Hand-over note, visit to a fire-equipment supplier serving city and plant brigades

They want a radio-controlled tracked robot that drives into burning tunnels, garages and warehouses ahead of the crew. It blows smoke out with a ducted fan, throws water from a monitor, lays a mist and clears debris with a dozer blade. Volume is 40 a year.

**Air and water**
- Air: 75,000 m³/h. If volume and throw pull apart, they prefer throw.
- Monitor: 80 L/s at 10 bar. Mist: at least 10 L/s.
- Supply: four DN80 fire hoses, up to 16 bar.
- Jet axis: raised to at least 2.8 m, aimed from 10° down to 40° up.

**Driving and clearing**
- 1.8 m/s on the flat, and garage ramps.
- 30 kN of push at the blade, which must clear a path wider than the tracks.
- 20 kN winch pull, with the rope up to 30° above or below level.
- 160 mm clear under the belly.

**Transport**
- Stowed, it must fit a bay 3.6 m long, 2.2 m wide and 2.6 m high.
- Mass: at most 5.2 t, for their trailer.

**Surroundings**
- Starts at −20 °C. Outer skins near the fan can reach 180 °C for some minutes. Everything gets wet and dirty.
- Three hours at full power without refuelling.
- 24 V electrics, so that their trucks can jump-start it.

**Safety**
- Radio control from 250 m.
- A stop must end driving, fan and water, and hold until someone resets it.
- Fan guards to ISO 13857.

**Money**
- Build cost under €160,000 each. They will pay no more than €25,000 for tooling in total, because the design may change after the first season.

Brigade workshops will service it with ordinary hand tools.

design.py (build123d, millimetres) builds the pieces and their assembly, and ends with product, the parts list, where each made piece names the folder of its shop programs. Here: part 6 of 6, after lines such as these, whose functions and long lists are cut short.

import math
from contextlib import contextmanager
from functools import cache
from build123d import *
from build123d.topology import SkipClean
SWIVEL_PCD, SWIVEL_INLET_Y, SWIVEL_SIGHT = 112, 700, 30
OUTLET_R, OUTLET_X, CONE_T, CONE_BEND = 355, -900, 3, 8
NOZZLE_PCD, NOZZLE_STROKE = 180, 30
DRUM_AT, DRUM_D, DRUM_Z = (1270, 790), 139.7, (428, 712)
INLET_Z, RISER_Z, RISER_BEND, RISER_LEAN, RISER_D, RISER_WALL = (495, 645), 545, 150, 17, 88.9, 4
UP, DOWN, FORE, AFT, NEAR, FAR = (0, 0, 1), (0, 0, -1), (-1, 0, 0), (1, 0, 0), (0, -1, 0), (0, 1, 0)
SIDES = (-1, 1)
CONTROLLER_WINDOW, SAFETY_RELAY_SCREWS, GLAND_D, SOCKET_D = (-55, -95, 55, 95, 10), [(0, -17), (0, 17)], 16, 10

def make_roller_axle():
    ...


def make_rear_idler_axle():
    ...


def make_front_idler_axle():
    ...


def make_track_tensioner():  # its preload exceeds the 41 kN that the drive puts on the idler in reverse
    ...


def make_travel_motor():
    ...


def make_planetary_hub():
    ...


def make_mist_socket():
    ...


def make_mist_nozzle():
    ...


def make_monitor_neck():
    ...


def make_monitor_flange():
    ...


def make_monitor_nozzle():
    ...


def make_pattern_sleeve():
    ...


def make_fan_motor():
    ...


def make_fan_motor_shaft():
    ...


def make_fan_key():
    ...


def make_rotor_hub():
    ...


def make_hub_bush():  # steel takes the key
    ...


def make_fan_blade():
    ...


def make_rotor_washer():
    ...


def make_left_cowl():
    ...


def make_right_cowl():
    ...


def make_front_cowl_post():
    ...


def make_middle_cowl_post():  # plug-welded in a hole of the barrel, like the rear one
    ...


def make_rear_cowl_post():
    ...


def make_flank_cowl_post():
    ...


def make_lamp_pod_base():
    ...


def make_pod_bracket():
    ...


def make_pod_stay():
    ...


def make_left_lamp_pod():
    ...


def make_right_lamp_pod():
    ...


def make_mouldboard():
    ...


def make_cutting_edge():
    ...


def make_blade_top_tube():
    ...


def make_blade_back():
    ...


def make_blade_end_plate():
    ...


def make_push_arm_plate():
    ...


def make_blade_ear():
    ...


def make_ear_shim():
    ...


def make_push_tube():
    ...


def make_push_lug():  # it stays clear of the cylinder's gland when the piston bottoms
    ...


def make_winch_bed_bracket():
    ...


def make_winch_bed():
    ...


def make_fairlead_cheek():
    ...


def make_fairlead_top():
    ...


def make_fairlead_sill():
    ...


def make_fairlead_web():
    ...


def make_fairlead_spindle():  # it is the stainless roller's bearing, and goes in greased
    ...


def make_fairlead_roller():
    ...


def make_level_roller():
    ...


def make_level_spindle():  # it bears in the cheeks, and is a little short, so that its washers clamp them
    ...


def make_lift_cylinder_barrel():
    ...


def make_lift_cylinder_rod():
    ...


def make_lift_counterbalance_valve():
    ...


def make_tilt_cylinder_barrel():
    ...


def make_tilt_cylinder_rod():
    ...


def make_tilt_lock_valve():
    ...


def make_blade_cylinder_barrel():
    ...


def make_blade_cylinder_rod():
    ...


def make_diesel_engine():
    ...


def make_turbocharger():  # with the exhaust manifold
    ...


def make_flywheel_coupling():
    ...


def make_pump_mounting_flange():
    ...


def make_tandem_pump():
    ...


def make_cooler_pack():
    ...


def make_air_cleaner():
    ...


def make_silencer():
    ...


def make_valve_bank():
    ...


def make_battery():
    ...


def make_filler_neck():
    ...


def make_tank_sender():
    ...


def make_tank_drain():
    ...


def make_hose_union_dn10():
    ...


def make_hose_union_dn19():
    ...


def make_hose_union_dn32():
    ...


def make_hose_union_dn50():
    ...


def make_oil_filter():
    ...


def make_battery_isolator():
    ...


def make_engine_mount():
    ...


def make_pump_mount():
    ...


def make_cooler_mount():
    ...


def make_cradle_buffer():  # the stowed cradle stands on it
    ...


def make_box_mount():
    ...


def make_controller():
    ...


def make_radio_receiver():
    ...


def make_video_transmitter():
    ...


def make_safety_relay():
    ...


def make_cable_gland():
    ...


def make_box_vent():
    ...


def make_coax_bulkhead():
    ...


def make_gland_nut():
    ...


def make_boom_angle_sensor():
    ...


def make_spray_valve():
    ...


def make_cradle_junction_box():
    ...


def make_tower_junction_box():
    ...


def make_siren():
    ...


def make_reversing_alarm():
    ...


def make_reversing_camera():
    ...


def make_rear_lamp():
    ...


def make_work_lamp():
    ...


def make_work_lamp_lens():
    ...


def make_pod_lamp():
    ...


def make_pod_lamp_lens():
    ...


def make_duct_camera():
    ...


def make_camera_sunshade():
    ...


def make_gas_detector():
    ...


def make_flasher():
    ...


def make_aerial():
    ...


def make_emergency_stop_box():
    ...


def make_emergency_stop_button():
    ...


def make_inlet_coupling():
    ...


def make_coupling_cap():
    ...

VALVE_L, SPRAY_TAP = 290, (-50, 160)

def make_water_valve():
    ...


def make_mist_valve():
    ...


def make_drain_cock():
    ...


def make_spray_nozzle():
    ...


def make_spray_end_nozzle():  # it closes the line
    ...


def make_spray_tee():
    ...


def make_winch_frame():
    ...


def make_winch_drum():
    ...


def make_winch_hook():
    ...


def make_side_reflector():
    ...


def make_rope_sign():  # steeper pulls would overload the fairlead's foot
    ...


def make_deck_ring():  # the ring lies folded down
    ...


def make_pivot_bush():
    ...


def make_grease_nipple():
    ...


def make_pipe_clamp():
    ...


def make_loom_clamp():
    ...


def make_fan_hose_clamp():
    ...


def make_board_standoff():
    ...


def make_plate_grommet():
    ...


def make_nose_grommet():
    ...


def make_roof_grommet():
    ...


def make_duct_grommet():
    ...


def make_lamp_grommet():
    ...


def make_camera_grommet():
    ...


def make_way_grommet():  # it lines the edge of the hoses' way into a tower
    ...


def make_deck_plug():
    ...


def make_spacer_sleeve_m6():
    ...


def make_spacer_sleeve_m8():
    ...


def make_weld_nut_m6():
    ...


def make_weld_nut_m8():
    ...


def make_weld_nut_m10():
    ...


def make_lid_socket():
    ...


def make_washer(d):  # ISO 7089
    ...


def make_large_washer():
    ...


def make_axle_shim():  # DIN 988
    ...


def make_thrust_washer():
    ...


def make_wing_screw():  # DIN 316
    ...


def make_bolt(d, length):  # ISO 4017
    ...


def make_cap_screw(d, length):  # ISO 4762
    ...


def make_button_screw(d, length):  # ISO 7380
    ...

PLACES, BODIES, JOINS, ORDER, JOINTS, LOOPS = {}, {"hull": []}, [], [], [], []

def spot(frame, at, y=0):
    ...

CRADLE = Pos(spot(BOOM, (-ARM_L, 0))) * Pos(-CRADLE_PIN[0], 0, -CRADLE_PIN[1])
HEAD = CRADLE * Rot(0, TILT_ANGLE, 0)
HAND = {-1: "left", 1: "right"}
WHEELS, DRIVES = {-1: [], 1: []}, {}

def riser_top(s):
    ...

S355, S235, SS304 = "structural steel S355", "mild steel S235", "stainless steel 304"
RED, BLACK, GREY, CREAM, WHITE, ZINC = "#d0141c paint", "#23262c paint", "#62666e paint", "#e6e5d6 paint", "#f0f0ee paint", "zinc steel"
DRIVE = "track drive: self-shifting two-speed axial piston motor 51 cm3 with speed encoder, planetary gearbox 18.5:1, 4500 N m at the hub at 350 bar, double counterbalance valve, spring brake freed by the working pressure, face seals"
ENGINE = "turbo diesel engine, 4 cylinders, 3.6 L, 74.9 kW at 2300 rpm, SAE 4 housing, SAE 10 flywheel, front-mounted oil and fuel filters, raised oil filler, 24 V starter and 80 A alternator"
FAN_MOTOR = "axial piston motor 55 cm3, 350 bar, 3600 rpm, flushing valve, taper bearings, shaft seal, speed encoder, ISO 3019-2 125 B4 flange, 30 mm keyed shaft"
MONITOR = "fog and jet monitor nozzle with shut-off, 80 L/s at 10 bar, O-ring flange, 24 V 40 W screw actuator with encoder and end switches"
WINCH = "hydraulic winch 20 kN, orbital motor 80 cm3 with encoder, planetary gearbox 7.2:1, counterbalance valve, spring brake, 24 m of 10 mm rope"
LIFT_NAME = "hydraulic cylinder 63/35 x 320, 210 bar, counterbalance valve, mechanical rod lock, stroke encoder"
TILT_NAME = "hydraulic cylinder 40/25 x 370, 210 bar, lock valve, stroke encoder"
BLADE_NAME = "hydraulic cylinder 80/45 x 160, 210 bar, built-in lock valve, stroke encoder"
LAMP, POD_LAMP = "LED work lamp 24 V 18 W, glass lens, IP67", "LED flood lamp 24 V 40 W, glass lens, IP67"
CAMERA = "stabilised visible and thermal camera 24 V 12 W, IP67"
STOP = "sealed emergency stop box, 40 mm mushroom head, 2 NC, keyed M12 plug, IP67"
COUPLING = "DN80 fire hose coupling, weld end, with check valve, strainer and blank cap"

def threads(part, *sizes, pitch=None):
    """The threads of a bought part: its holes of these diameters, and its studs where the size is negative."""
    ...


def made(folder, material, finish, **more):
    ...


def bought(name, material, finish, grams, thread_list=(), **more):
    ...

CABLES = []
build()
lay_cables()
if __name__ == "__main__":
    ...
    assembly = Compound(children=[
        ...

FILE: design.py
        *[at * make_monitor_neck() for at in PLACES["Monitor neck"]],  # Monitor neck
        *[at * make_monitor_flange() for at in PLACES["Monitor flange"]],  # Monitor flange
        *[at * make_monitor_nozzle() for at in PLACES["Monitor nozzle"]],  # Monitor nozzle
        *[at * make_pattern_sleeve() for at in PLACES["Pattern sleeve"]],  # Pattern sleeve
        *[at * make_fan_motor() for at in PLACES["Fan motor"]],  # Fan motor
        *[at * make_fan_motor_shaft() for at in PLACES["Fan motor shaft"]],  # Fan motor shaft
        *[at * make_fan_key() for at in PLACES["Fan key"]],  # Fan key
        *[at * make_rotor_hub() for at in PLACES["Rotor hub"]],  # Rotor hub
        *[at * make_hub_bush() for at in PLACES["Hub bush"]],  # Hub bush
        *[at * make_fan_blade() for at in PLACES["Fan blade"]],  # Fan blade
        *[at * make_rotor_washer() for at in PLACES["Rotor washer"]],  # Rotor washer
        *[at * make_left_cowl() for at in PLACES["Left cowl"]],  # Left cowl
        *[at * make_right_cowl() for at in PLACES["Right cowl"]],  # Right cowl
        *[at * make_front_cowl_post() for at in PLACES["Front cowl post"]],  # Front cowl post
        *[at * make_middle_cowl_post() for at in PLACES["Middle cowl post"]],  # Middle cowl post
        *[at * make_rear_cowl_post() for at in PLACES["Rear cowl post"]],  # Rear cowl post
        *[at * make_flank_cowl_post() for at in PLACES["Flank cowl post"]],  # Flank cowl post
        *[at * make_lamp_pod_base() for at in PLACES["Lamp pod base"]],  # Lamp pod base
        *[at * make_pod_bracket() for at in PLACES["Pod bracket"]],  # Pod bracket
        *[at * make_pod_stay() for at in PLACES["Pod stay"]],  # Pod stay
        *[at * make_left_lamp_pod() for at in PLACES["Left lamp pod"]],  # Left lamp pod
        *[at * make_right_lamp_pod() for at in PLACES["Right lamp pod"]],  # Right lamp pod
        *[at * make_mouldboard() for at in PLACES["Mouldboard"]],  # Mouldboard
        *[at * make_cutting_edge() for at in PLACES["Cutting edge"]],  # Cutting edge
        *[at * make_blade_top_tube() for at in PLACES["Blade top tube"]],  # Blade top tube
        *[at * make_blade_back() for at in PLACES["Blade back"]],  # Blade back
        *[at * make_blade_end_plate() for at in PLACES["Blade end plate"]],  # Blade end plate
        *[at * make_push_arm_plate() for at in PLACES["Push arm plate"]],  # Push arm plate
        *[at * make_blade_ear() for at in PLACES["Blade ear"]],  # Blade ear
        *[at * make_ear_shim() for at in PLACES["Ear shim"]],  # Ear shim
        *[at * make_push_tube() for at in PLACES["Push tube"]],  # Push tube
        *[at * make_push_lug() for at in PLACES["Push lug"]],  # Push lug
        *[at * make_winch_bed_bracket() for at in PLACES["Winch bed bracket"]],  # Winch bed bracket
        *[at * make_winch_bed() for at in PLACES["Winch bed"]],  # Winch bed
        *[at * make_fairlead_cheek() for at in PLACES["Fairlead cheek"]],  # Fairlead cheek
        *[at * make_fairlead_top() for at in PLACES["Fairlead top"]],  # Fairlead top
        *[at * make_fairlead_sill() for at in PLACES["Fairlead sill"]],  # Fairlead sill
        *[at * make_fairlead_web() for at in PLACES["Fairlead web"]],  # Fairlead web
        *[at * make_fairlead_spindle() for at in PLACES["Fairlead spindle"]],  # Fairlead spindle
        *[at * make_fairlead_roller() for at in PLACES["Fairlead roller"]],  # Fairlead roller
        *[at * make_level_roller() for at in PLACES["Level roller"]],  # Level roller
        *[at * make_level_spindle() for at in PLACES["Level spindle"]],  # Level spindle
        *[at * make_lift_cylinder_barrel() for at in PLACES["Lift cylinder barrel"]],  # Lift cylinder barrel
        *[at * make_lift_cylinder_rod() for at in PLACES["Lift cylinder rod"]],  # Lift cylinder rod
        *[at * make_lift_counterbalance_valve() for at in PLACES["Lift counterbalance valve"]],  # Lift counterbalance valve
        *[at * make_tilt_cylinder_barrel() for at in PLACES["Tilt cylinder barrel"]],  # Tilt cylinder barrel
        *[at * make_tilt_cylinder_rod() for at in PLACES["Tilt cylinder rod"]],  # Tilt cylinder rod
        *[at * make_tilt_lock_valve() for at in PLACES["Tilt lock valve"]],  # Tilt lock valve
        *[at * make_blade_cylinder_barrel() for at in PLACES["Blade cylinder barrel"]],  # Blade cylinder barrel
        *[at * make_blade_cylinder_rod() for at in PLACES["Blade cylinder rod"]],  # Blade cylinder rod
        *[at * make_diesel_engine() for at in PLACES["Diesel engine"]],  # Diesel engine
        *[at * make_turbocharger() for at in PLACES["Turbocharger"]],  # Turbocharger

        *[at * make_flywheel_coupling() for at in PLACES["Flywheel coupling"]],  # Flywheel coupling
        *[at * make_pump_mounting_flange() for at in PLACES["Pump mounting flange"]],  # Pump mounting flange
        *[at * make_tandem_pump() for at in PLACES["Tandem pump"]],  # Tandem pump
        *[at * make_cooler_pack() for at in PLACES["Cooler pack"]],  # Cooler pack
        *[at * make_air_cleaner() for at in PLACES["Air cleaner"]],  # Air cleaner
        *[at * make_silencer() for at in PLACES["Silencer"]],  # Silencer
        *[at * make_valve_bank() for at in PLACES["Valve bank"]],  # Valve bank
        *[at * make_battery() for at in PLACES["Battery"]],  # Battery
        *[at * make_filler_neck() for at in PLACES["Filler neck"]],  # Filler neck
        *[at * make_tank_sender() for at in PLACES["Tank sender"]],  # Tank sender
        *[at * make_tank_drain() for at in PLACES["Tank drain"]],  # Tank drain
        *[at * make_hose_union_dn10() for at in PLACES["Hose union DN10"]],  # Hose union DN10
        *[at * make_hose_union_dn19() for at in PLACES["Hose union DN19"]],  # Hose union DN19
        *[at * make_hose_union_dn32() for at in PLACES["Hose union DN32"]],  # Hose union DN32
        *[at * make_hose_union_dn50() for at in PLACES["Hose union DN50"]],  # Hose union DN50
        *[at * make_oil_filter() for at in PLACES["Oil filter"]],  # Oil filter
        *[at * make_battery_isolator() for at in PLACES["Battery isolator"]],  # Battery isolator
        *[at * make_engine_mount() for at in PLACES["Engine mount"]],  # Engine mount
        *[at * make_pump_mount() for at in PLACES["Pump mount"]],  # Pump mount
        *[at * make_cooler_mount() for at in PLACES["Cooler mount"]],  # Cooler mount
        *[at * make_cradle_buffer() for at in PLACES["Cradle buffer"]],  # Cradle buffer
        *[at * make_box_mount() for at in PLACES["Box mount"]],  # Box mount
        *[at * make_controller() for at in PLACES["Controller"]],  # Controller
        *[at * make_radio_receiver() for at in PLACES["Radio receiver"]],  # Radio receiver
        *[at * make_video_transmitter() for at in PLACES["Video transmitter"]],  # Video transmitter
        *[at * make_safety_relay() for at in PLACES["Safety relay"]],  # Safety relay
        *[at * make_cable_gland() for at in PLACES["Cable gland"]],  # Cable gland
        *[at * make_box_vent() for at in PLACES["Box vent"]],  # Box vent
        *[at * make_coax_bulkhead() for at in PLACES["Coax bulkhead"]],  # Coax bulkhead
        *[at * make_gland_nut() for at in PLACES["Gland nut"]],  # Gland nut
        *[at * make_boom_angle_sensor() for at in PLACES["Boom angle sensor"]],  # Boom angle sensor
        *[at * make_spray_valve() for at in PLACES["Spray valve"]],  # Spray valve
        *[at * make_cradle_junction_box() for at in PLACES["Cradle junction box"]],  # Cradle junction box
        *[at * make_tower_junction_box() for at in PLACES["Tower junction box"]],  # Tower junction box
        *[at * make_siren() for at in PLACES["Siren"]],  # Siren
        *[at * make_reversing_camera() for at in PLACES["Reversing camera"]],  # Reversing camera
        *[at * make_reversing_alarm() for at in PLACES["Reversing alarm"]],  # Reversing alarm
        *[at * make_rear_lamp() for at in PLACES["Rear lamp"]],  # Rear lamp
        *[at * make_work_lamp() for at in PLACES["Work lamp"]],  # Work lamp
        *[at * make_work_lamp_lens() for at in PLACES["Work lamp lens"]],  # Work lamp lens
        *[at * make_pod_lamp() for at in PLACES["Pod lamp"]],  # Pod lamp
        *[at * make_pod_lamp_lens() for at in PLACES["Pod lamp lens"]],  # Pod lamp lens
        *[at * make_duct_camera() for at in PLACES["Duct camera"]],  # Duct camera
        *[at * make_camera_sunshade() for at in PLACES["Camera sunshade"]],  # Camera sunshade
        *[at * make_gas_detector() for at in PLACES["Gas detector"]],  # Gas detector
        *[at * make_flasher() for at in PLACES["Flasher"]],  # Flasher
        *[at * make_aerial() for at in PLACES["Aerial"]],  # Aerial
        *[at * make_emergency_stop_box() for at in PLACES["Emergency stop box"]],  # Emergency stop box
        *[at * make_emergency_stop_button() for at in PLACES["Emergency stop button"]],  # Emergency stop button
        *[at * make_inlet_coupling() for at in PLACES["Inlet coupling"]],  # Inlet coupling
        *[at * make_coupling_cap() for at in PLACES["Coupling cap"]],  # Coupling cap
        *[at * make_water_valve() for at in PLACES["Water valve"]],  # Water valve
        *[at * make_mist_valve() for at in PLACES["Mist valve"]],  # Mist valve
        *[at * make_drain_cock() for at in PLACES["Drain cock"]],  # Drain cock
        *[at * make_spray_nozzle() for at in PLACES["Spray nozzle"]],  # Spray nozzle
        *[at * make_spray_end_nozzle() for at in PLACES["Spray end nozzle"]],  # Spray end nozzle
        *[at * make_spray_tee() for at in PLACES["Spray tee"]],  # Spray tee
        *[at * make_winch_frame() for at in PLACES["Winch frame"]],  # Winch frame
        *[at * make_winch_drum() for at in PLACES["Winch drum"]],  # Winch drum
        *[at * make_winch_hook() for at in PLACES["Winch hook"]],  # Winch hook
        *[at * make_side_reflector() for at in PLACES["Side reflector"]],  # Side reflector
        *[at * make_rope_sign() for at in PLACES["Rope sign"]],  # Rope sign
        *[at * make_deck_ring() for at in PLACES["Deck ring"]],  # Deck ring
        *[at * make_pivot_bush() for at in PLACES["Pivot bush"]],  # Pivot bush
        *[at * make_thrust_washer() for at in PLACES["Thrust washer"]],  # Thrust washer
        *[at * make_axle_shim() for at in PLACES["Axle shim"]],  # Axle shim
        *[at * make_grease_nipple() for at in PLACES["Grease nipple"]],  # Grease nipple
        *[at * make_pipe_clamp() for at in PLACES["Pipe clamp"]],  # Pipe clamp
        *[at * make_loom_clamp() for at in PLACES["Loom clamp"]],  # Loom clamp
        *[at * make_fan_hose_clamp() for at in PLACES["Fan hose clamp"]],  # Fan hose clamp
        *[at * make_board_standoff() for at in PLACES["Board standoff"]],  # Board standoff
        *[at * make_plate_grommet() for at in PLACES["Plate grommet"]],  # Plate grommet
        *[at * make_nose_grommet() for at in PLACES["Nose grommet"]],  # Nose grommet
        *[at * make_way_grommet() for at in PLACES["Way grommet"]],  # Way grommet
        *[at * make_roof_grommet() for at in PLACES["Roof grommet"]],  # Roof grommet
        *[at * make_duct_grommet() for at in PLACES["Duct grommet"]],  # Duct grommet
        *[at * make_lamp_grommet() for at in PLACES["Lamp grommet"]],  # Lamp grommet
        *[at * make_camera_grommet() for at in PLACES["Camera grommet"]],  # Camera grommet
        *[at * make_deck_plug() for at in PLACES["Deck plug"]],  # Deck plug
        *[at * make_spacer_sleeve_m6() for at in PLACES["Spacer sleeve M6"]],  # Spacer sleeve M6
        *[at * make_spacer_sleeve_m8() for at in PLACES["Spacer sleeve M8"]],  # Spacer sleeve M8
        *[at * make_weld_nut_m6() for at in PLACES["Weld nut M6"]],  # Weld nut M6
        *[at * make_weld_nut_m8() for at in PLACES["Weld nut M8"]],  # Weld nut M8
        *[at * make_weld_nut_m10() for at in PLACES["Weld nut M10"]],  # Weld nut M10
        *[at * make_lid_socket() for at in PLACES["Lid socket"]],  # Lid socket
        *[at * make_wing_screw() for at in PLACES["Wing screw"]],  # Wing screw
        *[at * make_washer(10) for at in PLACES["M10 washer"]],  # M10 washer
        *[at * make_washer(12) for at in PLACES["M12 washer"]],  # M12 washer
        *[at * make_large_washer() for at in PLACES["M12 large washer"]],  # M12 large washer
        *[at * make_bolt(8, 12) for at in PLACES["M8x12 bolt"]],  # M8x12 bolt
        *[at * make_bolt(8, 16) for at in PLACES["M8x16 bolt"]],  # M8x16 bolt
        *[at * make_bolt(8, 20) for at in PLACES["M8x20 bolt"]],  # M8x20 bolt
        *[at * make_bolt(8, 25) for at in PLACES["M8x25 bolt"]],  # M8x25 bolt
        *[at * make_bolt(8, 200) for at in PLACES["M8x200 bolt"]],  # M8x200 bolt
        *[at * make_bolt(10, 16) for at in PLACES["M10x16 bolt"]],  # M10x16 bolt
        *[at * make_bolt(10, 20) for at in PLACES["M10x20 bolt"]],  # M10x20 bolt
        *[at * make_bolt(10, 25) for at in PLACES["M10x25 bolt"]],  # M10x25 bolt
        *[at * make_bolt(10, 40) for at in PLACES["M10x40 bolt"]],  # M10x40 bolt
        *[at * make_bolt(12, 20) for at in PLACES["M12x20 bolt"]],  # M12x20 bolt
        *[at * make_bolt(12, 25) for at in PLACES["M12x25 bolt"]],  # M12x25 bolt
        *[at * make_bolt(12, 30) for at in PLACES["M12x30 bolt"]],  # M12x30 bolt
        *[at * make_bolt(12, 35) for at in PLACES["M12x35 bolt"]],  # M12x35 bolt
        *[at * make_bolt(16, 30) for at in PLACES["M16x30 bolt"]],  # M16x30 bolt
        *[at * make_bolt(16, 35) for at in PLACES["M16x35 bolt"]],  # M16x35 bolt
        *[at * make_bolt(16, 40) for at in PLACES["M16x40 bolt"]],  # M16x40 bolt
        *[at * make_bolt(16, 45) for at in PLACES["M16x45 bolt"]],  # M16x45 bolt
        *[at * make_bolt(16, 55) for at in PLACES["M16x55 bolt"]],  # M16x55 bolt
        *[at * make_bolt(16, 65) for at in PLACES["M16x65 bolt"]],  # M16x65 bolt
        *[at * make_bolt(16, 150) for at in PLACES["M16x150 bolt"]],  # M16x150 bolt
        *[at * make_cap_screw(3, 6) for at in PLACES["M3x6 cap screw"]],  # M3x6 cap screw
        *[at * make_cap_screw(4, 60) for at in PLACES["M4x60 cap screw"]],  # M4x60 cap screw
        *[at * make_cap_screw(12, 40) for at in PLACES["M12x40 cap screw"]],  # M12x40 cap screw
        *[at * make_cap_screw(12, 50) for at in PLACES["M12x50 cap screw"]],  # M12x50 cap screw
        *[at * make_button_screw(5, 8) for at in PLACES["M5x8 screw"]],  # M5x8 screw
        *[at * make_button_screw(6, 10) for at in PLACES["M6x10 screw"]],  # M6x10 screw
        *[at * make_button_screw(6, 12) for at in PLACES["M6x12 screw"]],  # M6x12 screw
        *[at * make_button_screw(6, 16) for at in PLACES["M6x16 screw"]],  # M6x16 screw
        *[at * make_button_screw(6, 20) for at in PLACES["M6x20 screw"]],  # M6x20 screw
        *[at * make_button_screw(8, 16) for at in PLACES["M8x16 screw"]],  # M8x16 screw
    ])

    product = {
        "name": "Tracked firefighting and smoke exhaust robot",
        "yearly": 40,
        "pieces": {
            "Hull side": made("hull_side", S355, RED),
            "Far hull side": made("far_hull_side", S355, RED),
            "Nose plate": made("nose_plate", S355, RED),
            "Belly plate": made("belly_plate", S355, RED),
            "Hull bulkhead": made("hull_bulkhead", S355, RED),
            "Hull gusset": made("hull_gusset", S355, RED),
            "Cooler beam": made("cooler_beam", S355, RED),
            "Cooler baffle": made("cooler_baffle", S355, RED),
            "Engine bearer": made("engine_bearer", S355, RED),
            "Pump bearer": made("pump_bearer", S355, RED),
            "Clamp bracket": made("clamp_bracket", S355, RED),
            "Valve shelf": made("valve_shelf", S355, RED),
            "Tower plate": made("tower_plate", S355, RED),
            "Tower back": made("tower_back", S355, RED),
            "Tower foot": made("tower_foot", S355, RED),
            "Fender": made("fender", S355, RED),
            "Cradle rest": made("cradle_rest", S355, RED),
            "Tow plate": made("tow_plate", S355, RED),
            "Blade pivot lug": made("blade_pivot_lug", S355, RED),
            "Blade cylinder hanger": made("blade_cylinder_hanger", S355, RED),
            "Lashing eye": made("lashing_eye", S355, RED),
            "Pivot boss": made("pivot_boss", S355, RED),
            "Cradle boss": made("pivot_boss", S355, BLACK),
            "Pivot pin": made("pivot_pin", "alloy steel 42CrMo4", "chrome"),
            "Cylinder pin": made("cylinder_pin", "alloy steel 42CrMo4", "chrome"),
            "Keeper plate": made("keeper_plate", S355, RED),
            "Boom keeper plate": made("keeper_plate", S355, BLACK),
            "Tilt pin": made("tilt_pin", "alloy steel 42CrMo4", "chrome"),
            "Tilt keeper plate": made("tilt_keeper_plate", S235, BLACK),
            "Deck": made("deck", S235, GREY),
            "Left hood side": made("left_hood_side", S235, RED),
            "Right hood side": made("right_hood_side", S235, RED),
            "Hood liner": made("hood_liner", "foam", "#1c1c1e foam"),
            "Vent screen": made("vent_screen", S235, BLACK),
            "Grille panel": made("grille_panel", S235, GREY),
            "Hood roof": made("hood_roof", S235, RED),
            "Service hatch": made("service_hatch", S235, RED),
            "Hatch gasket": made("hatch_gasket", "foam", "#1c1c1e foam"),
            "Roof collar": made("roof_collar", S235, RED),
            "Collar gasket": made("collar_gasket", "foam", "#1c1c1e foam"),
            "Tailpipe": made("tailpipe", SS304, "stainless steel"),
            "Rear door": made("rear_door", S235, RED),
            "Control box": made("control_box", S235, RED),
            "Control box side": made("control_box_side", S235, RED),
            "Control box rim": made("control_box_rim", S235, RED),
            "Lid gasket": made("lid_gasket", "foam", "#1c1c1e foam"),
            "Control box lid": made("control_box_lid", S235, RED),
            "Relay board": made("relay_board", "FR4", "green"),
            "Tower hatch": made("tower_hatch", S235, RED),
            "Hose guide": made("hose_guide", S355, BLACK),
            "Hose eye": made("hose_eye", S355, BLACK),
            "Tower shelf": made("tower_shelf", S355, RED),
            "Tank floor": made("tank_floor", S235, BLACK),
            "Fuel tank shell": made("fuel_tank_shell", S235, BLACK),
            "Oil tank shell": made("oil_tank_shell", S235, BLACK),
            "Tank side": made("tank_side", S235, BLACK),
            "Tank baffle": made("tank_baffle", S235, "steel"),
            "Manhole ring": made("manhole_ring", S235, BLACK),
            "Tank gasket": made("tank_gasket", "rubber NBR", "black rubber"),
            "Tank cover": made("tank_cover", S235, BLACK),
            "Fuel pipe": made("fuel_pipe", S235, BLACK),
            "Oil suction pipe": made("oil_suction_pipe", S235, BLACK),
            "Battery bar": made("battery_bar", S235, ZINC),
            "Battery frame": made("battery_frame", S355, RED),
            "Engine tray": made("engine_tray", S235, BLACK),
            "Heat shield": made("heat_shield", SS304, "stainless steel"),
            "Turbo shield": made("turbo_shield", SS304, "stainless steel"),
            "Inlet drum": made("inlet_drum", SS304, WHITE),
            "Drum end": made("drum_end", SS304, WHITE),
            "Drum back plate": made("drum_back_plate", SS304, RED),
            "Riser": made("riser", SS304, RED),
            "Riser flange": made("riser_flange", SS304, RED),
            "Riser guard": made("riser_guard", SS304, WHITE),
            "Outer frame plate": made("outer_frame_plate", S355, BLACK),
            "Inner frame plate": made("inner_frame_plate", S355, BLACK),
            "Frame top": made("frame_top", S355, BLACK),
            "Frame bulkhead": made("frame_bulkhead", S355, BLACK),
            "Fork tie": made("fork_tie", S355, BLACK),
            "Fork rib": made("fork_rib", S355, BLACK),
            "Yoke guide": made("yoke_guide", S355, BLACK),
            "Yoke arm": made("yoke_arm", S355, BLACK),
            "Yoke crosshead": made("yoke_crosshead", S355, BLACK),
            "Guard pad": made("guard_pad", S355, BLACK),
            "Left idler guard": made("left_idler_guard", S355, BLACK),
            "Right idler guard": made("right_idler_guard", S355, BLACK),
            "Grease cover": made("grease_cover", S235, BLACK),
            "Outrigger": made("outrigger", S355, BLACK),
            "Outrigger pad": made("outrigger_pad", S355, BLACK),
            "Drive housing": made("drive_housing", S355, BLACK),
            "Drive flange": made("drive_flange", S355, BLACK),
            "Sprocket": made("sprocket", "wear steel 450 HB", BLACK),
            "Axle sleeve": made("axle_sleeve", "steel C45", ZINC),
            "Yoke sleeve": made("yoke_sleeve", "steel C45", ZINC),
            "Track": bought("rubber track 320 x 84 x 54, flame-retardant, steel cords and forged cores", "rubber", "#2c2d30 rubber", 150000),
            "Roller axle": bought("track roller 216, double flange, oil bath, bronze bushes, face seals, shaft ends bored 30 H8", "steel", BLACK, 2900, threads(make_roller_axle(), 16)),
            "Track roller": bought("track roller 216, double flange, oil bath, bronze bushes, face seals, shaft ends bored 30 H8", "steel", BLACK, 22000),
            "Rear idler axle": bought("rear idler 330, oil bath, bronze bushes, face seals, shaft ends bored 30 H8", "steel", BLACK, 2900, threads(make_rear_idler_axle(), 16)),
            "Rear idler": bought("rear idler 330, oil bath, bronze bushes, face seals, shaft ends bored 30 H8", "steel", BLACK, 34000),
            "Front idler axle": bought("front idler 410, oil bath, bronze bushes, face seals, shaft ends bored 30 H8", "steel", BLACK, 2400, threads(make_front_idler_axle(), 16)),
            "Front idler": bought("front idler 410, oil bath, bronze bushes, face seals, shaft ends bored 30 H8", "steel", BLACK, 44000),
            "Track tensioner": bought("track tensioner, grease ram with recoil spring 130 x 30 wire, 45 kN preload", "steel", BLACK, 30000, threads(make_track_tensioner(), 12)),
            "Travel motor": bought(DRIVE, "cast iron", BLACK, 38000, threads(make_travel_motor(), 16)),
            "Planetary hub": bought(DRIVE, "cast iron", BLACK, 30000, threads(make_planetary_hub(), 16)),
            "Arm tube": made("arm_tube", S355, BLACK),
            "Link tube": made("link_tube", S355, BLACK),
            "Arm cheek": made("arm_cheek", S355, BLACK),
            "Eye plate": made("eye_plate", S355, BLACK),
            "Pivot hub": made("pivot_hub", S355, BLACK),
            "Boom cross tube": made("boom_cross_tube", S355, BLACK),
            "Left cheek": made("left_cheek", S355, BLACK),
            "Right cheek": made("right_cheek", S355, BLACK),
            "Inner cheek": made("inner_cheek", S355, BLACK),
            "Cradle plate": made("cradle_plate", S355, BLACK),
            "Cradle beam": made("cradle_beam", S355, BLACK),
            "Cradle foot": made("cradle_foot", S355, BLACK),
            "Tilt lug base": made("tilt_lug_base", S355, BLACK),
            "Tilt lug": made("tilt_lug", S355, BLACK),
            "Lashing plate": made("lashing_plate", S355, BLACK),
            "Lashing lug": made("lashing_lug", S355, BLACK),
            "Aerial plate": made("aerial_plate", S355, BLACK),
            "Loom guard": made("loom_guard", S355, BLACK),
            "Swivel trunnion": made("swivel_trunnion", SS304, "stainless steel"),
            "Swivel flange": made("swivel_flange", SS304, "stainless steel"),
            "Trunnion pad": made("trunnion_pad", S355, BLACK),
            "Trunnion shim": made("trunnion_shim", SS304, "stainless steel"),
            "Swivel hose tail": bought("weld-on hose union DN65 with swivel nut and crimp ferrule, 16 bar", "stainless steel", "stainless steel", 1150),
            "Mist hose tail": bought("weld-on hose union DN32 with swivel nut and crimp ferrule, 16 bar", "stainless steel", "stainless steel", 190),
            "Monitor boss": made("monitor_boss", SS304, BLACK),
            "Mist boss": made("mist_boss", SS304, BLACK),
            "Boss flange": made("boss_flange", SS304, BLACK),
            "Swivel retainer": made("swivel_retainer", "phosphor bronze", BLACK),
            "Trunnion bush": made("trunnion_bush", "phosphor bronze", "bronze"),
            "Swivel seal": bought("rotary lip seal 90 x 100 x 12, NBR, 25 bar", "rubber NBR", "black rubber", 20),
            "Tilt arm": made("tilt_arm", S355, BLACK),
            "Fan barrel": made("fan_barrel", S235, RED),
            "Barrel flange": made("barrel_flange", S235, RED),
            "Outlet cone": made("outlet_cone", "steel DC01", RED, inside=BLACK),
            "Inlet bell": made("inlet_bell", "steel DC01", RED),
            "Outlet ring": made("outlet_ring", S235, RED),
            "Mist valve bracket": made("mist_valve_bracket", S235, RED),
            "Motor pod": made("motor_pod", S235, RED),
            "Motor plate": made("motor_plate", S355, RED),
            "Motor adapter": made("motor_adapter", S355, RED),
            "Guide vane": made("guide_vane", S235, RED),
            "Outlet guard": made("outlet_guard", SS304, BLACK),
            "Inlet guard": made("inlet_guard", S355, BLACK),
            "Guard rib": made("guard_rib", S235, BLACK),
            "Perforated liner": made("perforated_liner", SS304, "#8d9096 paint"),
            "Mouth ring": made("mouth_ring", SS304, CREAM),
            "Liner flange": made("liner_flange", SS304, "stainless steel"),
            "Left mist ring": made("left_mist_ring", SS304, "stainless steel"),
            "Right mist ring": made("right_mist_ring", SS304, "stainless steel"),
            "Mist ring stay": made("mist_ring_stay", SS304, "stainless steel"),
            "Mist socket": bought("weld-in socket M8, 12 x 12", "stainless steel", "stainless steel", 6, threads(make_mist_socket(), 8)),
            "Mist nozzle": bought("full-cone mist nozzle M8 with thread sealant, 26 L/min at 6 bar", "stainless steel", "stainless steel", 11, threads(make_mist_nozzle(), -8)),
            "Monitor feed pipe": made("monitor_feed_pipe", SS304, BLACK),
            "Collector back": made("collector_back", SS304, BLACK),
            "Collector shell": made("collector_shell", SS304, BLACK),
            "Collector front": made("collector_front", SS304, BLACK),
            "Monitor neck": made("monitor_neck", SS304, BLACK),
            "Monitor flange": made("monitor_flange", SS304, BLACK),
            "Monitor nozzle": bought(MONITOR, "aluminium", BLACK, 4200),
            "Pattern sleeve": bought(MONITOR, "aluminium", "#3a3c40 paint", 1800),
            "Fan motor": bought(FAN_MOTOR, "cast iron", "#30343c paint", 22000),
            "Fan motor shaft": bought(FAN_MOTOR, "steel", "steel", 1300, threads(make_fan_motor_shaft(), 12)),
            "Fan key": bought("parallel key DIN6885 A 8 x 7 x 50, steel C45", "steel C45", "bright steel", 21.23),
            "Rotor hub": made("rotor_hub", "aluminium 6061-T6", "aluminium"),
            "Hub bush": made("hub_bush", "steel C45", ZINC),
            "Fan blade": made("fan_blade", "aluminium A356", "aluminium"),
            "Rotor washer": made("rotor_washer", S355, ZINC),
            "Left cowl": made("left_cowl", "PPSU", "#e6e5d6 plastic"),
            "Right cowl": made("right_cowl", "PPSU", "#e6e5d6 plastic"),
            "Front cowl post": made("front_cowl_post", SS304, "stainless steel"),
            "Middle cowl post": made("middle_cowl_post", S235, RED),
            "Rear cowl post": made("rear_cowl_post", S235, RED),
            "Flank cowl post": made("flank_cowl_post", S235, RED),
            "Lamp pod base": made("lamp_pod_base", S235, RED),
            "Pod bracket": made("pod_bracket", S235, RED),
            "Pod stay": made("pod_stay", S235, RED),
            "Left lamp pod": made("left_lamp_pod", S235, RED),
            "Right lamp pod": made("right_lamp_pod", S235, RED),
            "Mouldboard": made("mouldboard", S355, GREY),
            "Cutting edge": made("cutting_edge", "wear steel 450 HB", "#8b8f96 paint"),
            "Blade top tube": made("blade_top_tube", S355, GREY),
            "Blade back": made("blade_back", S355, BLACK),
            "Blade end plate": made("blade_end_plate", S355, BLACK),
            "Push arm plate": made("push_arm_plate", S355, BLACK),
            "Blade ear": made("blade_ear", S355, BLACK),
            "Ear shim": made("ear_shim", SS304, "stainless steel"),
            "Push tube": made("push_tube", S355, BLACK),
            "Push lug": made("push_lug", S355, BLACK),
            "Winch bed bracket": made("winch_bed_bracket", S355, BLACK),
            "Winch bed": made("winch_bed", S355, RED),
            "Fairlead cheek": made("fairlead_cheek", S355, RED),
            "Fairlead top": made("fairlead_top", S355, RED),
            "Fairlead sill": made("fairlead_sill", S355, RED),
            "Fairlead web": made("fairlead_web", S355, RED),
            "Fairlead spindle": made("fairlead_spindle", "phosphor bronze", "bronze"),
            "Fairlead roller": made("fairlead_roller", SS304, "stainless steel"),
            "Level roller": made("level_roller", SS304, "stainless steel"),
            "Level spindle": made("level_spindle", "steel C45", ZINC),
            "Lift cylinder barrel": bought(LIFT_NAME, "steel", BLACK, 9000),
            "Lift cylinder rod": bought(LIFT_NAME, "steel", "chrome", 5600),
            "Lift counterbalance valve": bought(LIFT_NAME, "steel", ZINC, 1200),
            "Tilt cylinder barrel": bought(TILT_NAME, "steel", RED, 3600),
            "Tilt cylinder rod": bought(TILT_NAME, "steel", "chrome", 2400),
            "Tilt lock valve": bought(TILT_NAME, "steel", ZINC, 1300),
            "Blade cylinder barrel": bought(BLADE_NAME, "steel", GREY, 8500),
            "Blade cylinder rod": bought(BLADE_NAME, "steel", "chrome", 5400),
            "Diesel engine": bought(ENGINE, "cast iron", "#4a5560 paint", 352000, threads(make_diesel_engine(), 8, 10)),
            "Turbocharger": bought(ENGINE, "cast iron", "steel", 18000),
            "Flywheel coupling": bought("flywheel coupling SAE 10, hub splined SAE C 14T, 800 N m", "steel", BLACK, 4500),
            "Pump mounting flange": bought("pump mounting flange, SAE 4 housing to SAE C two-bolt pad", "steel", BLACK, 19000, threads(make_pump_mounting_flange(), 16)),
            "Tandem pump": bought("tandem axial piston pump, 71 cm3 closed loop and 85 cm3 load sensing, with charge pump and foot bracket, SAE C, 350 bar", "cast iron", "#30343c paint", 88000),
            "Cooler pack": bought("side-by-side radiator with expansion tank, oil cooler and case-oil cooler with 1 bar bypass, fan shroud, 840 x 880 x 100", "aluminium", "#55585e paint", 52000),
            "Air cleaner": bought("two-stage air cleaner 8 inch", "PP", "black plastic", 4500, threads(make_air_cleaner(), 8)),
            "Silencer": bought("exhaust silencer with spark arrester 220 x 560", "steel", "steel", 16000, threads(make_silencer(), 8)),
            "Valve bank": bought("load-sensing proportional valve bank, 6 sections, port reliefs at 210 bar for cylinders and 175 bar for the winch, CAN node, 24 V coils 1.2 A, 160 L/min", "cast iron", "#30343c paint", 42000),
            "Battery": bought("starter battery 12 V 75 Ah", "PP", "black plastic", 18000),
            "Filler neck": bought("weld-in filler neck with breather cap DN50", "steel", BLACK, 450),
            "Tank sender": bought("level and temperature sender 470 long, in a weld-in boss, 24 V, M12 plug", "steel", ZINC, 450),
            "Tank drain": bought("weld-in drain boss G1/2 with magnetic plug", "steel", ZINC, 70),
            "Hose union DN10": bought("weld-on hose union DN10 with swivel nut and crimp ferrule", "steel", ZINC, 50),
            "Hose union DN19": bought("weld-on hose union DN19 with swivel nut and crimp ferrule", "steel", ZINC, 190),
            "Hose union DN32": bought("weld-on hose union DN32 with swivel nut and crimp ferrule", "steel", ZINC, 260),
            "Hose union DN50": bought("weld-on hose union DN50 with swivel nut and crimp ferrule", "steel", ZINC, 520),
            "Oil filter": bought("hydraulic spin-on filter with head, 10 um, 160 L/min", "steel", "#d8d8d8 paint", 3200),
            "Battery isolator": bought("through-panel battery isolator 24 V 250 A with jump-start socket and a 40 A fuse, IP67", "PA6", "red plastic", 700),
            "Engine mount": bought("fail-safe engine mount 183 x 75 x 50, M16, rubber in an interlocked steel cap, 650 N/mm", "steel", ZINC, 950, threads(make_engine_mount(), 16)),
            "Pump mount": bought("fail-safe engine mount 120 x 60 x 38, M12, rubber in an interlocked steel cap, 300 N/mm", "steel", ZINC, 380, threads(make_pump_mount(), 12)),
            "Cooler mount": bought("rubber buffer mount 50 x 30 M10, stud and tapped hole", "rubber NR", "black rubber", 150, threads(make_cooler_mount(), 10, -10)),
            "Cradle buffer": bought("rubber buffer mount 70 x 70 M10, stud and tapped hole", "rubber NR", "black rubber", 420, threads(make_cradle_buffer(), -10)),
            "Box mount": bought("rubber buffer mount 25 x 20 M6, two tapped holes", "rubber NR", "black rubber", 25, threads(make_box_mount(), 6)),
            "Controller": bought("mobile machine controller, CAN, 24 V, 24 PWM outputs of 3 A, face seal, keyed through-panel plugs, IP67", "aluminium", "aluminium", 1600),
            "Radio receiver": bought("radio remote receiver, CAN, two-channel stop output, 24 V, 300 m, aerial socket", "PA6", "yellow plastic", 900),
            "Video transmitter": bought("four-channel video transmitter 24 V 15 W, aerial socket", "aluminium", "aluminium", 600),
            "Safety relay": bought("two-channel safety relay 24 V, cross-fault and feedback monitoring, monitored reset, screw-on foot", "PA6", "yellow plastic", 220, threads(make_safety_relay(), 5)),
            "Cable gland": bought("cable gland M16x1.5 with O-ring, for 5 to 9 mm cable, IP68", "brass", "nickel", 22, threads(make_cable_gland(), -GLAND_D, pitch=1.5)),
            "Box vent": bought("membrane vent M16x1.5 with O-ring, IP68", "brass", "nickel", 22, threads(make_box_vent(), -GLAND_D, pitch=1.5)),
            "Coax bulkhead": bought("coaxial bulkhead adapter, TNC to TNC, 50 ohm, M16x1.5 with O-ring, IP68", "brass", "nickel", 35, threads(make_coax_bulkhead(), -GLAND_D, pitch=1.5)),
            "Gland nut": bought("gland locknut M16x1.5", "brass", "nickel", 4, threads(make_gland_nut(), GLAND_D, pitch=1.5)),
            "Boom angle sensor": bought("inclination encoder, CAN, 24 V, IP69K", "aluminium", "aluminium", 180),
            "Spray valve": bought("solenoid water valve G1/2 with M16 inlet stud, 24 V 10 W, 16 bar", "brass", "#2a5db0 paint", 900, threads(make_spray_valve(), -16)),
            "Cradle junction box": bought("sealed junction box with CAN node, 12 keyed plugs, 24 V, 10 outputs of 3 A, IP67", "aluminium", BLACK, 900),
            "Tower junction box": bought("sealed distribution box, keyed M12 plugs, 24 V, IP67", "PA6", "black plastic", 200, threads(make_tower_junction_box(), 6)),
            "Siren": bought("siren speaker 24 V 60 W", "ABS", "black plastic", 1500, threads(make_siren(), 6)),
            "Reversing camera": bought("reversing camera 24 V 3 W, IP69K", "aluminium", BLACK, 350, threads(make_reversing_camera(), 8)),
            "Reversing alarm": bought("reversing alarm 24 V 3 W, IP69K", "aluminium", BLACK, 700, threads(make_reversing_alarm(), 8)),
            "Rear lamp": bought("LED rear work lamp with red and blue flasher 24 V 18 W", "aluminium", BLACK, 900, threads(make_rear_lamp(), 8)),
            "Work lamp": bought(LAMP, "aluminium", BLACK, 750, threads(make_work_lamp(), 8)),
            "Work lamp lens": bought(LAMP, "glass", "#f4f4f4 glass", 90),
            "Pod lamp": bought(POD_LAMP, "aluminium", BLACK, 1100, threads(make_pod_lamp(), 6)),
            "Pod lamp lens": bought(POD_LAMP, "glass", "#f4f4f4 glass", 160),
            "Duct camera": bought(CAMERA, "aluminium", "#3a3c40 paint", 1900, threads(make_duct_camera(), 6)),
            "Camera sunshade": bought(CAMERA, "aluminium", WHITE, 200),
            "Gas detector": bought("multi-gas detector CO, H2S, LEL, CAN, 24 V", "ABS", "yellow plastic", 700, threads(make_gas_detector(), 6)),
            "Flasher": bought("sounder and red and blue LED flasher 24 V 10 W", "aluminium", "#b9bbbd paint", 800, threads(make_flasher(), 6)),
            "Aerial": bought("dual-band aerial in a glass-fibre radome 64 x 550, two N sockets", "PVC", "#c4c7cf plastic", 900, threads(make_aerial(), 8)),
            "Emergency stop box": bought(STOP, "ABS", "yellow plastic", 140),
            "Emergency stop button": bought(STOP, "PA6", "red plastic", 25),
            "Inlet coupling": bought(COUPLING, "stainless steel", "stainless steel", 2600),
            "Coupling cap": bought(COUPLING, "aluminium", RED, 600),
            "Water valve": bought("motorised ball valve DN65, spring return to shut, with hose tail, 24 V 30 W, 16 bar, O-ring flange", "stainless steel", "stainless steel", 7000, threads(make_water_valve(), 16)),
            "Mist valve": bought("motorised ball valve DN32, spring return to shut, with hose unions, 24 V 15 W, 16 bar", "stainless steel", "#2a5db0 paint", 1900, threads(make_mist_valve(), 6)),
            "Drain cock": bought("weld-in drain cock DN10, 16 bar", "stainless steel", "stainless steel", 120),
            "Spray nozzle": bought("flat-fan spray nozzle on a tee with M10 stud, G1/2", "stainless steel", "stainless steel", 320, threads(make_spray_nozzle(), -10)),
            "Spray end nozzle": bought("flat-fan spray nozzle on a closed elbow with M10 stud, one G1/2 port", "stainless steel", "stainless steel", 260, threads(make_spray_end_nozzle(), -10)),
            "Spray tee": bought("flat-fan spray nozzle on a raised tee with M10 stud, G1/2", "stainless steel", "stainless steel", 430, threads(make_spray_tee(), -10)),
            "Winch frame": bought(WINCH, "cast iron", "#34363a paint", 27000, threads(make_winch_frame(), 10)),
            "Winch drum": bought(WINCH, "steel", "#b9b19a paint", 15000),
            "Winch hook": bought("eye hook with latch 2 t", "steel", "#e2b818 paint", 900),
            "Side reflector": bought("round reflector 72 with M6 stud", "acrylic", "#f4f4f4 plastic", 40, threads(make_side_reflector(), -6)),
            "Rope sign": bought("engraved sign 30 x 200 x 1, self-adhesive: rope at most 30 degrees up or down", "aluminium", "#e2b818 paint", 16),
            "Deck ring": bought("folding lashing ring on a four-hole plate, 8 kN", "steel", BLACK, 700),
            "Pivot bush": bought("wrapped composite bush 40 x 44 x 40", "mild steel strip with sintered bronze and PTFE lining", "tin-plated steel", 79.17),
            "Thrust washer": bought("hardened thrust washer 40 x 75 x 3, from a set 1 to 6 thick", "steel", ZINC, 74),
            "Axle shim": bought("shim ring 30 x 42 x 2, steel, DIN 988, from a set", "steel", "steel", 11),
            "Grease nipple": bought("grease nipple M10x1, DIN 71412 A, straight", "zinc steel", ZINC, 6.1, threads(make_grease_nipple(), -10, pitch=1)),
            "Pipe clamp": bought("twin pipe clamp DIN 3015, 14 mm, with M6 stud", "PA6", "black plastic", 70, threads(make_pipe_clamp(), -6)),
            "Loom clamp": bought("hose guide 54 x 52, with M6 stud", "PA6", "black plastic", 90, threads(make_loom_clamp(), -6)),
            "Fan hose clamp": bought("split multi-line hose clamp, 2 x 36, 26 and 6 mm, with M6 stud", "PA6", "black plastic", 160, threads(make_fan_hose_clamp(), -6)),
            "Board standoff": bought("hexagon standoff M3 x 10, male-female, 5.5 across flats, brass", "brass", "brass", 2, threads(make_board_standoff(), 3, -3)),
            "Plate grommet": bought("push-in rubber grommet for a 40 mm hole, 40 x 32, 12 mm panel", "rubber EPDM", "black rubber", 12),
            "Nose grommet": bought("push-in rubber grommet for a 70 mm hole, 70 x 60, 12 mm panel", "rubber EPDM", "black rubber", 25),
            "Way grommet": bought("push-on rubber edge trim for 12 mm plate, 860 long", "rubber NBR", "black rubber", 140),
            "Roof grommet": bought("push-in rubber grommet for a 20 mm hole, 20 x 15, 3 mm panel", "rubber EPDM", "black rubber", 2),
            "Duct grommet": bought("split push-in rubber grommet for a 50 mm hole, 50 x 42, 4 mm panel", "rubber NBR", "black rubber", 8),
            "Lamp grommet": bought("push-in rubber grommet for a 30 mm hole, 30 x 24, 8 mm panel", "rubber EPDM", "black rubber", 6),
            "Camera grommet": bought("push-in rubber grommet for a 20 mm hole, 20 x 15, 2 mm panel", "rubber EPDM", "black rubber", 2),
            "Deck plug": bought("push-in rubber blanking plug for a 120 mm hole, 3 mm panel", "rubber EPDM", "#55585e rubber", 60),
            "Spacer sleeve M6": bought("flanged spacer sleeve for M6, 8 x 4.1, flange 16", "stainless steel", "stainless steel", 3),
            "Spacer sleeve M8": bought("flanged spacer sleeve for M8, 10.5 x 4.1, flange 20", "stainless steel", "stainless steel", 4),
            "Weld nut M6": bought("hexagon weld nut with flange ISO 21670 M6", "mild steel", "steel", 5.4, threads(make_weld_nut_m6(), 6)),
            "Weld nut M8": bought("hexagon weld nut with flange ISO 21670 M8", "mild steel", "steel", 11.5, threads(make_weld_nut_m8(), 8)),
            "Weld nut M10": bought("hexagon weld nut with flange ISO 21670 M10", "mild steel", "steel", 21, threads(make_weld_nut_m10(), 10)),
            "Lid socket": bought("blind weld-in socket M6, 10 x 16, with collar", "mild steel", "steel", 8, threads(make_lid_socket(), 6)),
            "Wing screw": bought("wing screw DIN 316 M6x12", "stainless steel", "stainless steel", 11, threads(make_wing_screw(), -6)),
            "M10 washer": {"bought": "ISO7089 M10"},
            "M12 washer": {"bought": "ISO7089 M12"},
            "M12 large washer": bought("large washer ISO 7093 M12, 13 x 37 x 3", "steel", ZINC, 22),
            "M8x12 bolt": {"bought": "ISO4017 M8x12"},
            "M8x16 bolt": {"bought": "ISO4017 M8x16"},
            "M8x20 bolt": {"bought": "ISO4017 M8x20"},
            "M8x25 bolt": {"bought": "ISO4017 M8x25"},
            "M8x200 bolt": {"bought": "ISO4017 M8x200"},
            "M10x16 bolt": {"bought": "ISO4017 M10x16"},
            "M10x20 bolt": {"bought": "ISO4017 M10x20"},
            "M10x25 bolt": {"bought": "ISO4017 M10x25"},
            "M10x40 bolt": {"bought": "ISO4017 M10x40"},
            "M12x20 bolt": {"bought": "ISO4017 M12x20"},
            "M12x25 bolt": {"bought": "ISO4017 M12x25"},
            "M12x30 bolt": {"bought": "ISO4017 M12x30"},
            "M12x35 bolt": {"bought": "ISO4017 M12x35"},
            "M16x30 bolt": {"bought": "ISO4017 M16x30"},
            "M16x35 bolt": {"bought": "ISO4017 M16x35"},
            "M16x40 bolt": {"bought": "ISO4017 M16x40"},
            "M16x45 bolt": {"bought": "ISO4017 M16x45"},
            "M16x55 bolt": {"bought": "ISO4017 M16x55"},
            "M16x65 bolt": {"bought": "ISO4017 M16x65"},
            "M16x150 bolt": {"bought": "ISO4017 M16x150"},
            "M3x6 cap screw": {"bought": "ISO4762 M3x6"},
            "M4x60 cap screw": {"bought": "ISO4762 M4x60"},
            "M12x40 cap screw": {"bought": "ISO4762 M12x40"},
            "M12x50 cap screw": {"bought": "ISO4762 M12x50"},
            "M5x8 screw": {"bought": "ISO7380 M5x8"},
            "M6x10 screw": {"bought": "ISO7380 M6x10"},
            "M6x12 screw": {"bought": "ISO7380 M6x12"},
            "M6x16 screw": {"bought": "ISO7380 M6x16"},
            "M6x20 screw": {"bought": "ISO7380 M6x20"},
            "M8x16 screw": {"bought": "ISO7380 M8x16"},
        },
        "bodies": BODIES,
        "joins": JOINS,
        "joints": JOINTS,
        "loops": LOOPS,
        "couples": [{"follows": name, "drive": f"{HAND[s]} track", "between": [copy, f"Sprocket-{k + 1}"], "belt": f"Track-{k + 1}"} for k, s in enumerate(SIDES) for name, copy in WHEELS[s]],
        "drives": [
            {"joint": "left track", "by": DRIVES["left track"], "rated": 3200, "peak": 4500, "speed": 540, "brake": True},
            {"joint": "right track", "by": DRIVES["right track"], "rated": 3200, "peak": 4500, "speed": 540, "brake": True},
            # lift and tilt each have two cylinders: the left one is named and the pair is rated; a cylinder's "brake" is its lock valve
            {"joint": "lift", "by": DRIVES["left lift"][:2], "rated": 28000, "peak": 33000, "speed": 4, "brake": True},
            {"joint": "tilt", "by": DRIVES["left tilt"][:2], "rated": 9000, "peak": 11000, "speed": 7, "brake": True},
            {"joint": "fan", "by": DRIVES["fan"], "rated": 200, "peak": 280, "speed": 15600},
            {"joint": "pattern", "by": DRIVES["pattern"], "rated": 500, "peak": 800, "speed": 8, "brake": True},  # its "brake" is the actuator's self-locking screw
            {"joint": "blade", "by": DRIVES["blade"], "rated": 10000, "peak": 12500, "speed": 10, "brake": True},
            {"joint": "winch", "by": DRIVES["winch"], "rated": 1200, "peak": 1300, "speed": 83, "brake": True},
        ],
        "tools": [{"on": "Monitor nozzle-1", "at": tuple(spot(HEAD, (OUTLET_X - 100, 0))), "payload_kg": 40}],
        "digs": ["Cutting edge-1", "Blade end plate-1", "Blade end plate-2", "Mouldboard-1", "Blade back-1"],
        "cables": CABLES,
        "order": ORDER,
        "show": [
            {"move": {"lift": -30, "blade": 25, "tilt": 9}, "seconds": 1.5},
            {"move": {"left track": -360, "right track": -360, "winch": -360}, "seconds": 1.5, "steady": True},
            {"move": {"lift": 19, "blade": -10, "tilt": 50}, "seconds": 2},
            {"move": {"fan": 1440, "pattern": NOZZLE_STROKE, "tilt": 20}, "seconds": 2, "steady": True},
        ],
        "spec": {
            "grams": 4600000, "size": [3190, 1905, None], "volts": 24, "hot": {"Diesel engine-1": 95, "Turbocharger-1": 550, "Silencer-1": 300},
            "loads": [
                {"on": "Mouldboard-1", "newtons": 30000, "way": AFT},  # the tracks' pull
                {"on": "Winch frame-1", "newtons": 20000, "way": FORE},
                {"on": "Monitor nozzle-1", "newtons": 3600, "way": tuple(Plane(HEAD).x_dir)},  # the jet's recoil
                {"in": "Inlet drum-1", "bar": 16},
                {"in": "Monitor feed pipe-1", "bar": 16},
            ],
            "flows": [  # before and after each side's braided hose
                *[{"of": "water", "bar": 10, "in": (DRUM_AT[0] + 100, s * DRUM_AT[1], INLET_Z[0]), "out": tuple((riser_top(s) * Pos(0, 0, VALVE_L - 10)).position), "bore": 60} for s in SIDES],
                *[{"of": "water", "bar": 10, "in": tuple(spot(CRADLE, (95, 0), s * SWIVEL_INLET_Y)), "out": tuple(spot(HEAD, (OUTLET_X + 40, 0))), "bore": 60} for s in SIDES],
            ],
        },
    }
